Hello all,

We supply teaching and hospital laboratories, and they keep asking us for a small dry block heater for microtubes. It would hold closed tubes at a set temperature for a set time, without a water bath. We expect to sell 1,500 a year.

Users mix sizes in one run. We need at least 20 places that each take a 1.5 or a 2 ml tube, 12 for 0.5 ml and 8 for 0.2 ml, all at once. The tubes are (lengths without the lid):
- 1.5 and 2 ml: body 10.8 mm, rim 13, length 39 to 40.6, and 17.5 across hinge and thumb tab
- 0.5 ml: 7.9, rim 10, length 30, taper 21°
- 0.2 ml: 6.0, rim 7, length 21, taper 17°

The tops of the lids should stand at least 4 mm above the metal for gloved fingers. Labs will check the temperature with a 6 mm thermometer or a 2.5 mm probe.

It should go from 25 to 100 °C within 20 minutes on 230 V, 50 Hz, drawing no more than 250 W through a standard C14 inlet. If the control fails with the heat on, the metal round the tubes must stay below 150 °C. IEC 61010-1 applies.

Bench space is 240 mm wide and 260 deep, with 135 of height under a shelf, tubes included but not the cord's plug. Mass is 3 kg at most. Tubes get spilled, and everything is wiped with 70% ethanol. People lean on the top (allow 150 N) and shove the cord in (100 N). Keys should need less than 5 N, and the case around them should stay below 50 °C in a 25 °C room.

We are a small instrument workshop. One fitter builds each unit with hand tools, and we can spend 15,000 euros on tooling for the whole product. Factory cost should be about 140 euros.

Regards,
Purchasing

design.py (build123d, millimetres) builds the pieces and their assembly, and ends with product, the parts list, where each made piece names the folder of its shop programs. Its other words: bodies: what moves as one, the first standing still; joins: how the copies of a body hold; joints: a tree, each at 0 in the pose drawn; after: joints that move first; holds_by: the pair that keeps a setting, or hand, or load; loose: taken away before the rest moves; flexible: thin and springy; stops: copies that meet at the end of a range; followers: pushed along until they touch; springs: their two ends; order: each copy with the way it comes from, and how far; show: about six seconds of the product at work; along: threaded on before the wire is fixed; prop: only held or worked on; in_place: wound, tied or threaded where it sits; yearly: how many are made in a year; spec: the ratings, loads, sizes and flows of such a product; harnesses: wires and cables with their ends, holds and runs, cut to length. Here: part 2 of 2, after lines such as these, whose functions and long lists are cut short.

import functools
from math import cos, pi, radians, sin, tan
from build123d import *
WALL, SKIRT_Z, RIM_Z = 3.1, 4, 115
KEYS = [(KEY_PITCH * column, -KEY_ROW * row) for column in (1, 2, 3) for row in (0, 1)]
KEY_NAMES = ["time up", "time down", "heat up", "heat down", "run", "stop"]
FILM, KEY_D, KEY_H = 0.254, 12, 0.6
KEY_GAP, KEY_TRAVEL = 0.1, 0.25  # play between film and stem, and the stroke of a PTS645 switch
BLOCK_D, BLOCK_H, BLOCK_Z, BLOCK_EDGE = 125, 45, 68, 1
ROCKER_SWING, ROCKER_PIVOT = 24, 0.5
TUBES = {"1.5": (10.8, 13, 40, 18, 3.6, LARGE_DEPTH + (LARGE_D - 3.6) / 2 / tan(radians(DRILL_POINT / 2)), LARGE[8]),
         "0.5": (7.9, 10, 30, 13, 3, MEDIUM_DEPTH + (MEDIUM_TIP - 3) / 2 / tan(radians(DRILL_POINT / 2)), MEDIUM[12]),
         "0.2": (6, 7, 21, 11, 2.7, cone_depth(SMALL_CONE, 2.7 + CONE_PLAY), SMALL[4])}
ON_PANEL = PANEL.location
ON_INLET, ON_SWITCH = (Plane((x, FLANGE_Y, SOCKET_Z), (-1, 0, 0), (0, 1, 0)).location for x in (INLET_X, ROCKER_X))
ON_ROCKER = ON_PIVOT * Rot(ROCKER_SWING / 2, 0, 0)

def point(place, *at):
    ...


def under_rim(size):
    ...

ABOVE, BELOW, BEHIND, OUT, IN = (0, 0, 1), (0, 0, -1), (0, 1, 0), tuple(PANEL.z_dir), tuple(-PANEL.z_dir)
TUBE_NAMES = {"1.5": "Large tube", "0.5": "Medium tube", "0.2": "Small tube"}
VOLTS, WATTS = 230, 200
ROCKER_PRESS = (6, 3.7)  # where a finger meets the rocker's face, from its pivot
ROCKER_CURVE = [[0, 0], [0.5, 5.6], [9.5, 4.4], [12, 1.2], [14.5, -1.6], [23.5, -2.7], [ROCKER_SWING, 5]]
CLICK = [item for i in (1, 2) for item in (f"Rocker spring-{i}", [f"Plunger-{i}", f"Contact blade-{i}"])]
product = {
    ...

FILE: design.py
    "spec": {
        "size": [210, 230, RIM_Z], "grams": 2500, "volts": VOLTS, "watts": WATTS, "hot": {"Heater-1": 170, "Block-1": 100},
        "mates": [["Block-1", f"tube {size} hole"] for size in ("1.5", "2", "0.5", "0.2")], "wetted": [], "meets": ["water", "ethanol"], "range_c": [25, 100],
        "loads": [{"on": "Mains inlet-1", "newtons": 100, "way": [0, -1, 0], "at": point(ON_INLET, 0, 5.5, 2)},
                  {"on": "Block-1", "newtons": 150, "way": list(BELOW), "at": [0, 0, BLOCK_Z + BLOCK_H]}],
        "acts": [
            {"act": "plug in the cord", "mate": "C13 connector", "grip": "Mains inlet-1", "at": point(ON_INLET, 0, 5.5, 2), "hold": "Shell-1", "by": ["contact friction"],
             "curve": [[0, 0], [2, 1], [4, 14], [7, 35], [16, 28], [17, 50]], "source": "worked"},
            {"act": "switch on", "joint": "power", "from": 0, "to": ROCKER_SWING, "grip": "Rocker-1", "at": point(ON_ROCKER, 0, *ROCKER_PRESS), "hold": "Shell-1", "by": CLICK,
             "curve": ROCKER_CURVE, "source": "worked"},
            {"act": "load a tube", "joint": "large tube", "from": TUBES["1.5"][2], "to": 0, "grip": "Large tube-1", "at": under_rim("1.5"), "hold": "Base-1",
             "by": [["Large tube-1", "Block-1"]], "curve": [[TUBES["1.5"][2], -0.01], [0, -0.01]], "source": "worked"},
            *[{"act": "key press", "joint": key, "from": 0, "to": KEY_TRAVEL, "grip": f"Key stem-{i + 1}", "at": point(ON_PANEL, *KEYS[i], KEY_H + FILM), "hold": "Base-1", "by": ["snap dome of the switch", "embossed film"],
               "curve": [[0, 0.6], [0.15, 2.9], [0.2, 2.7], [KEY_TRAVEL, 3.6]], "source": "worked"} for i, key in enumerate(KEY_NAMES) if "down" not in key],
            *[{"act": "tube from hole", "joint": name.lower(), "from": 0, "to": TUBES[size][2], "grip": f"{name}-1", "at": under_rim(size), "hold": "Base-1",
               "by": [[f"{name}-1", "Block-1"]], "curve": [[0, 0.02], [TUBES[size][2], 0.01]], "source": "worked"} for size, name in TUBE_NAMES.items()],
            {"act": "switch off", "joint": "power", "from": ROCKER_SWING, "to": 0, "grip": "Rocker-1", "at": point(ON_ROCKER * Rot(0, 0, 180), 0, *ROCKER_PRESS), "hold": "Shell-1", "by": CLICK,
             "curve": [[ROCKER_SWING - angle, force] for angle, force in ROCKER_CURVE], "source": "worked"},
        ],
    },
}
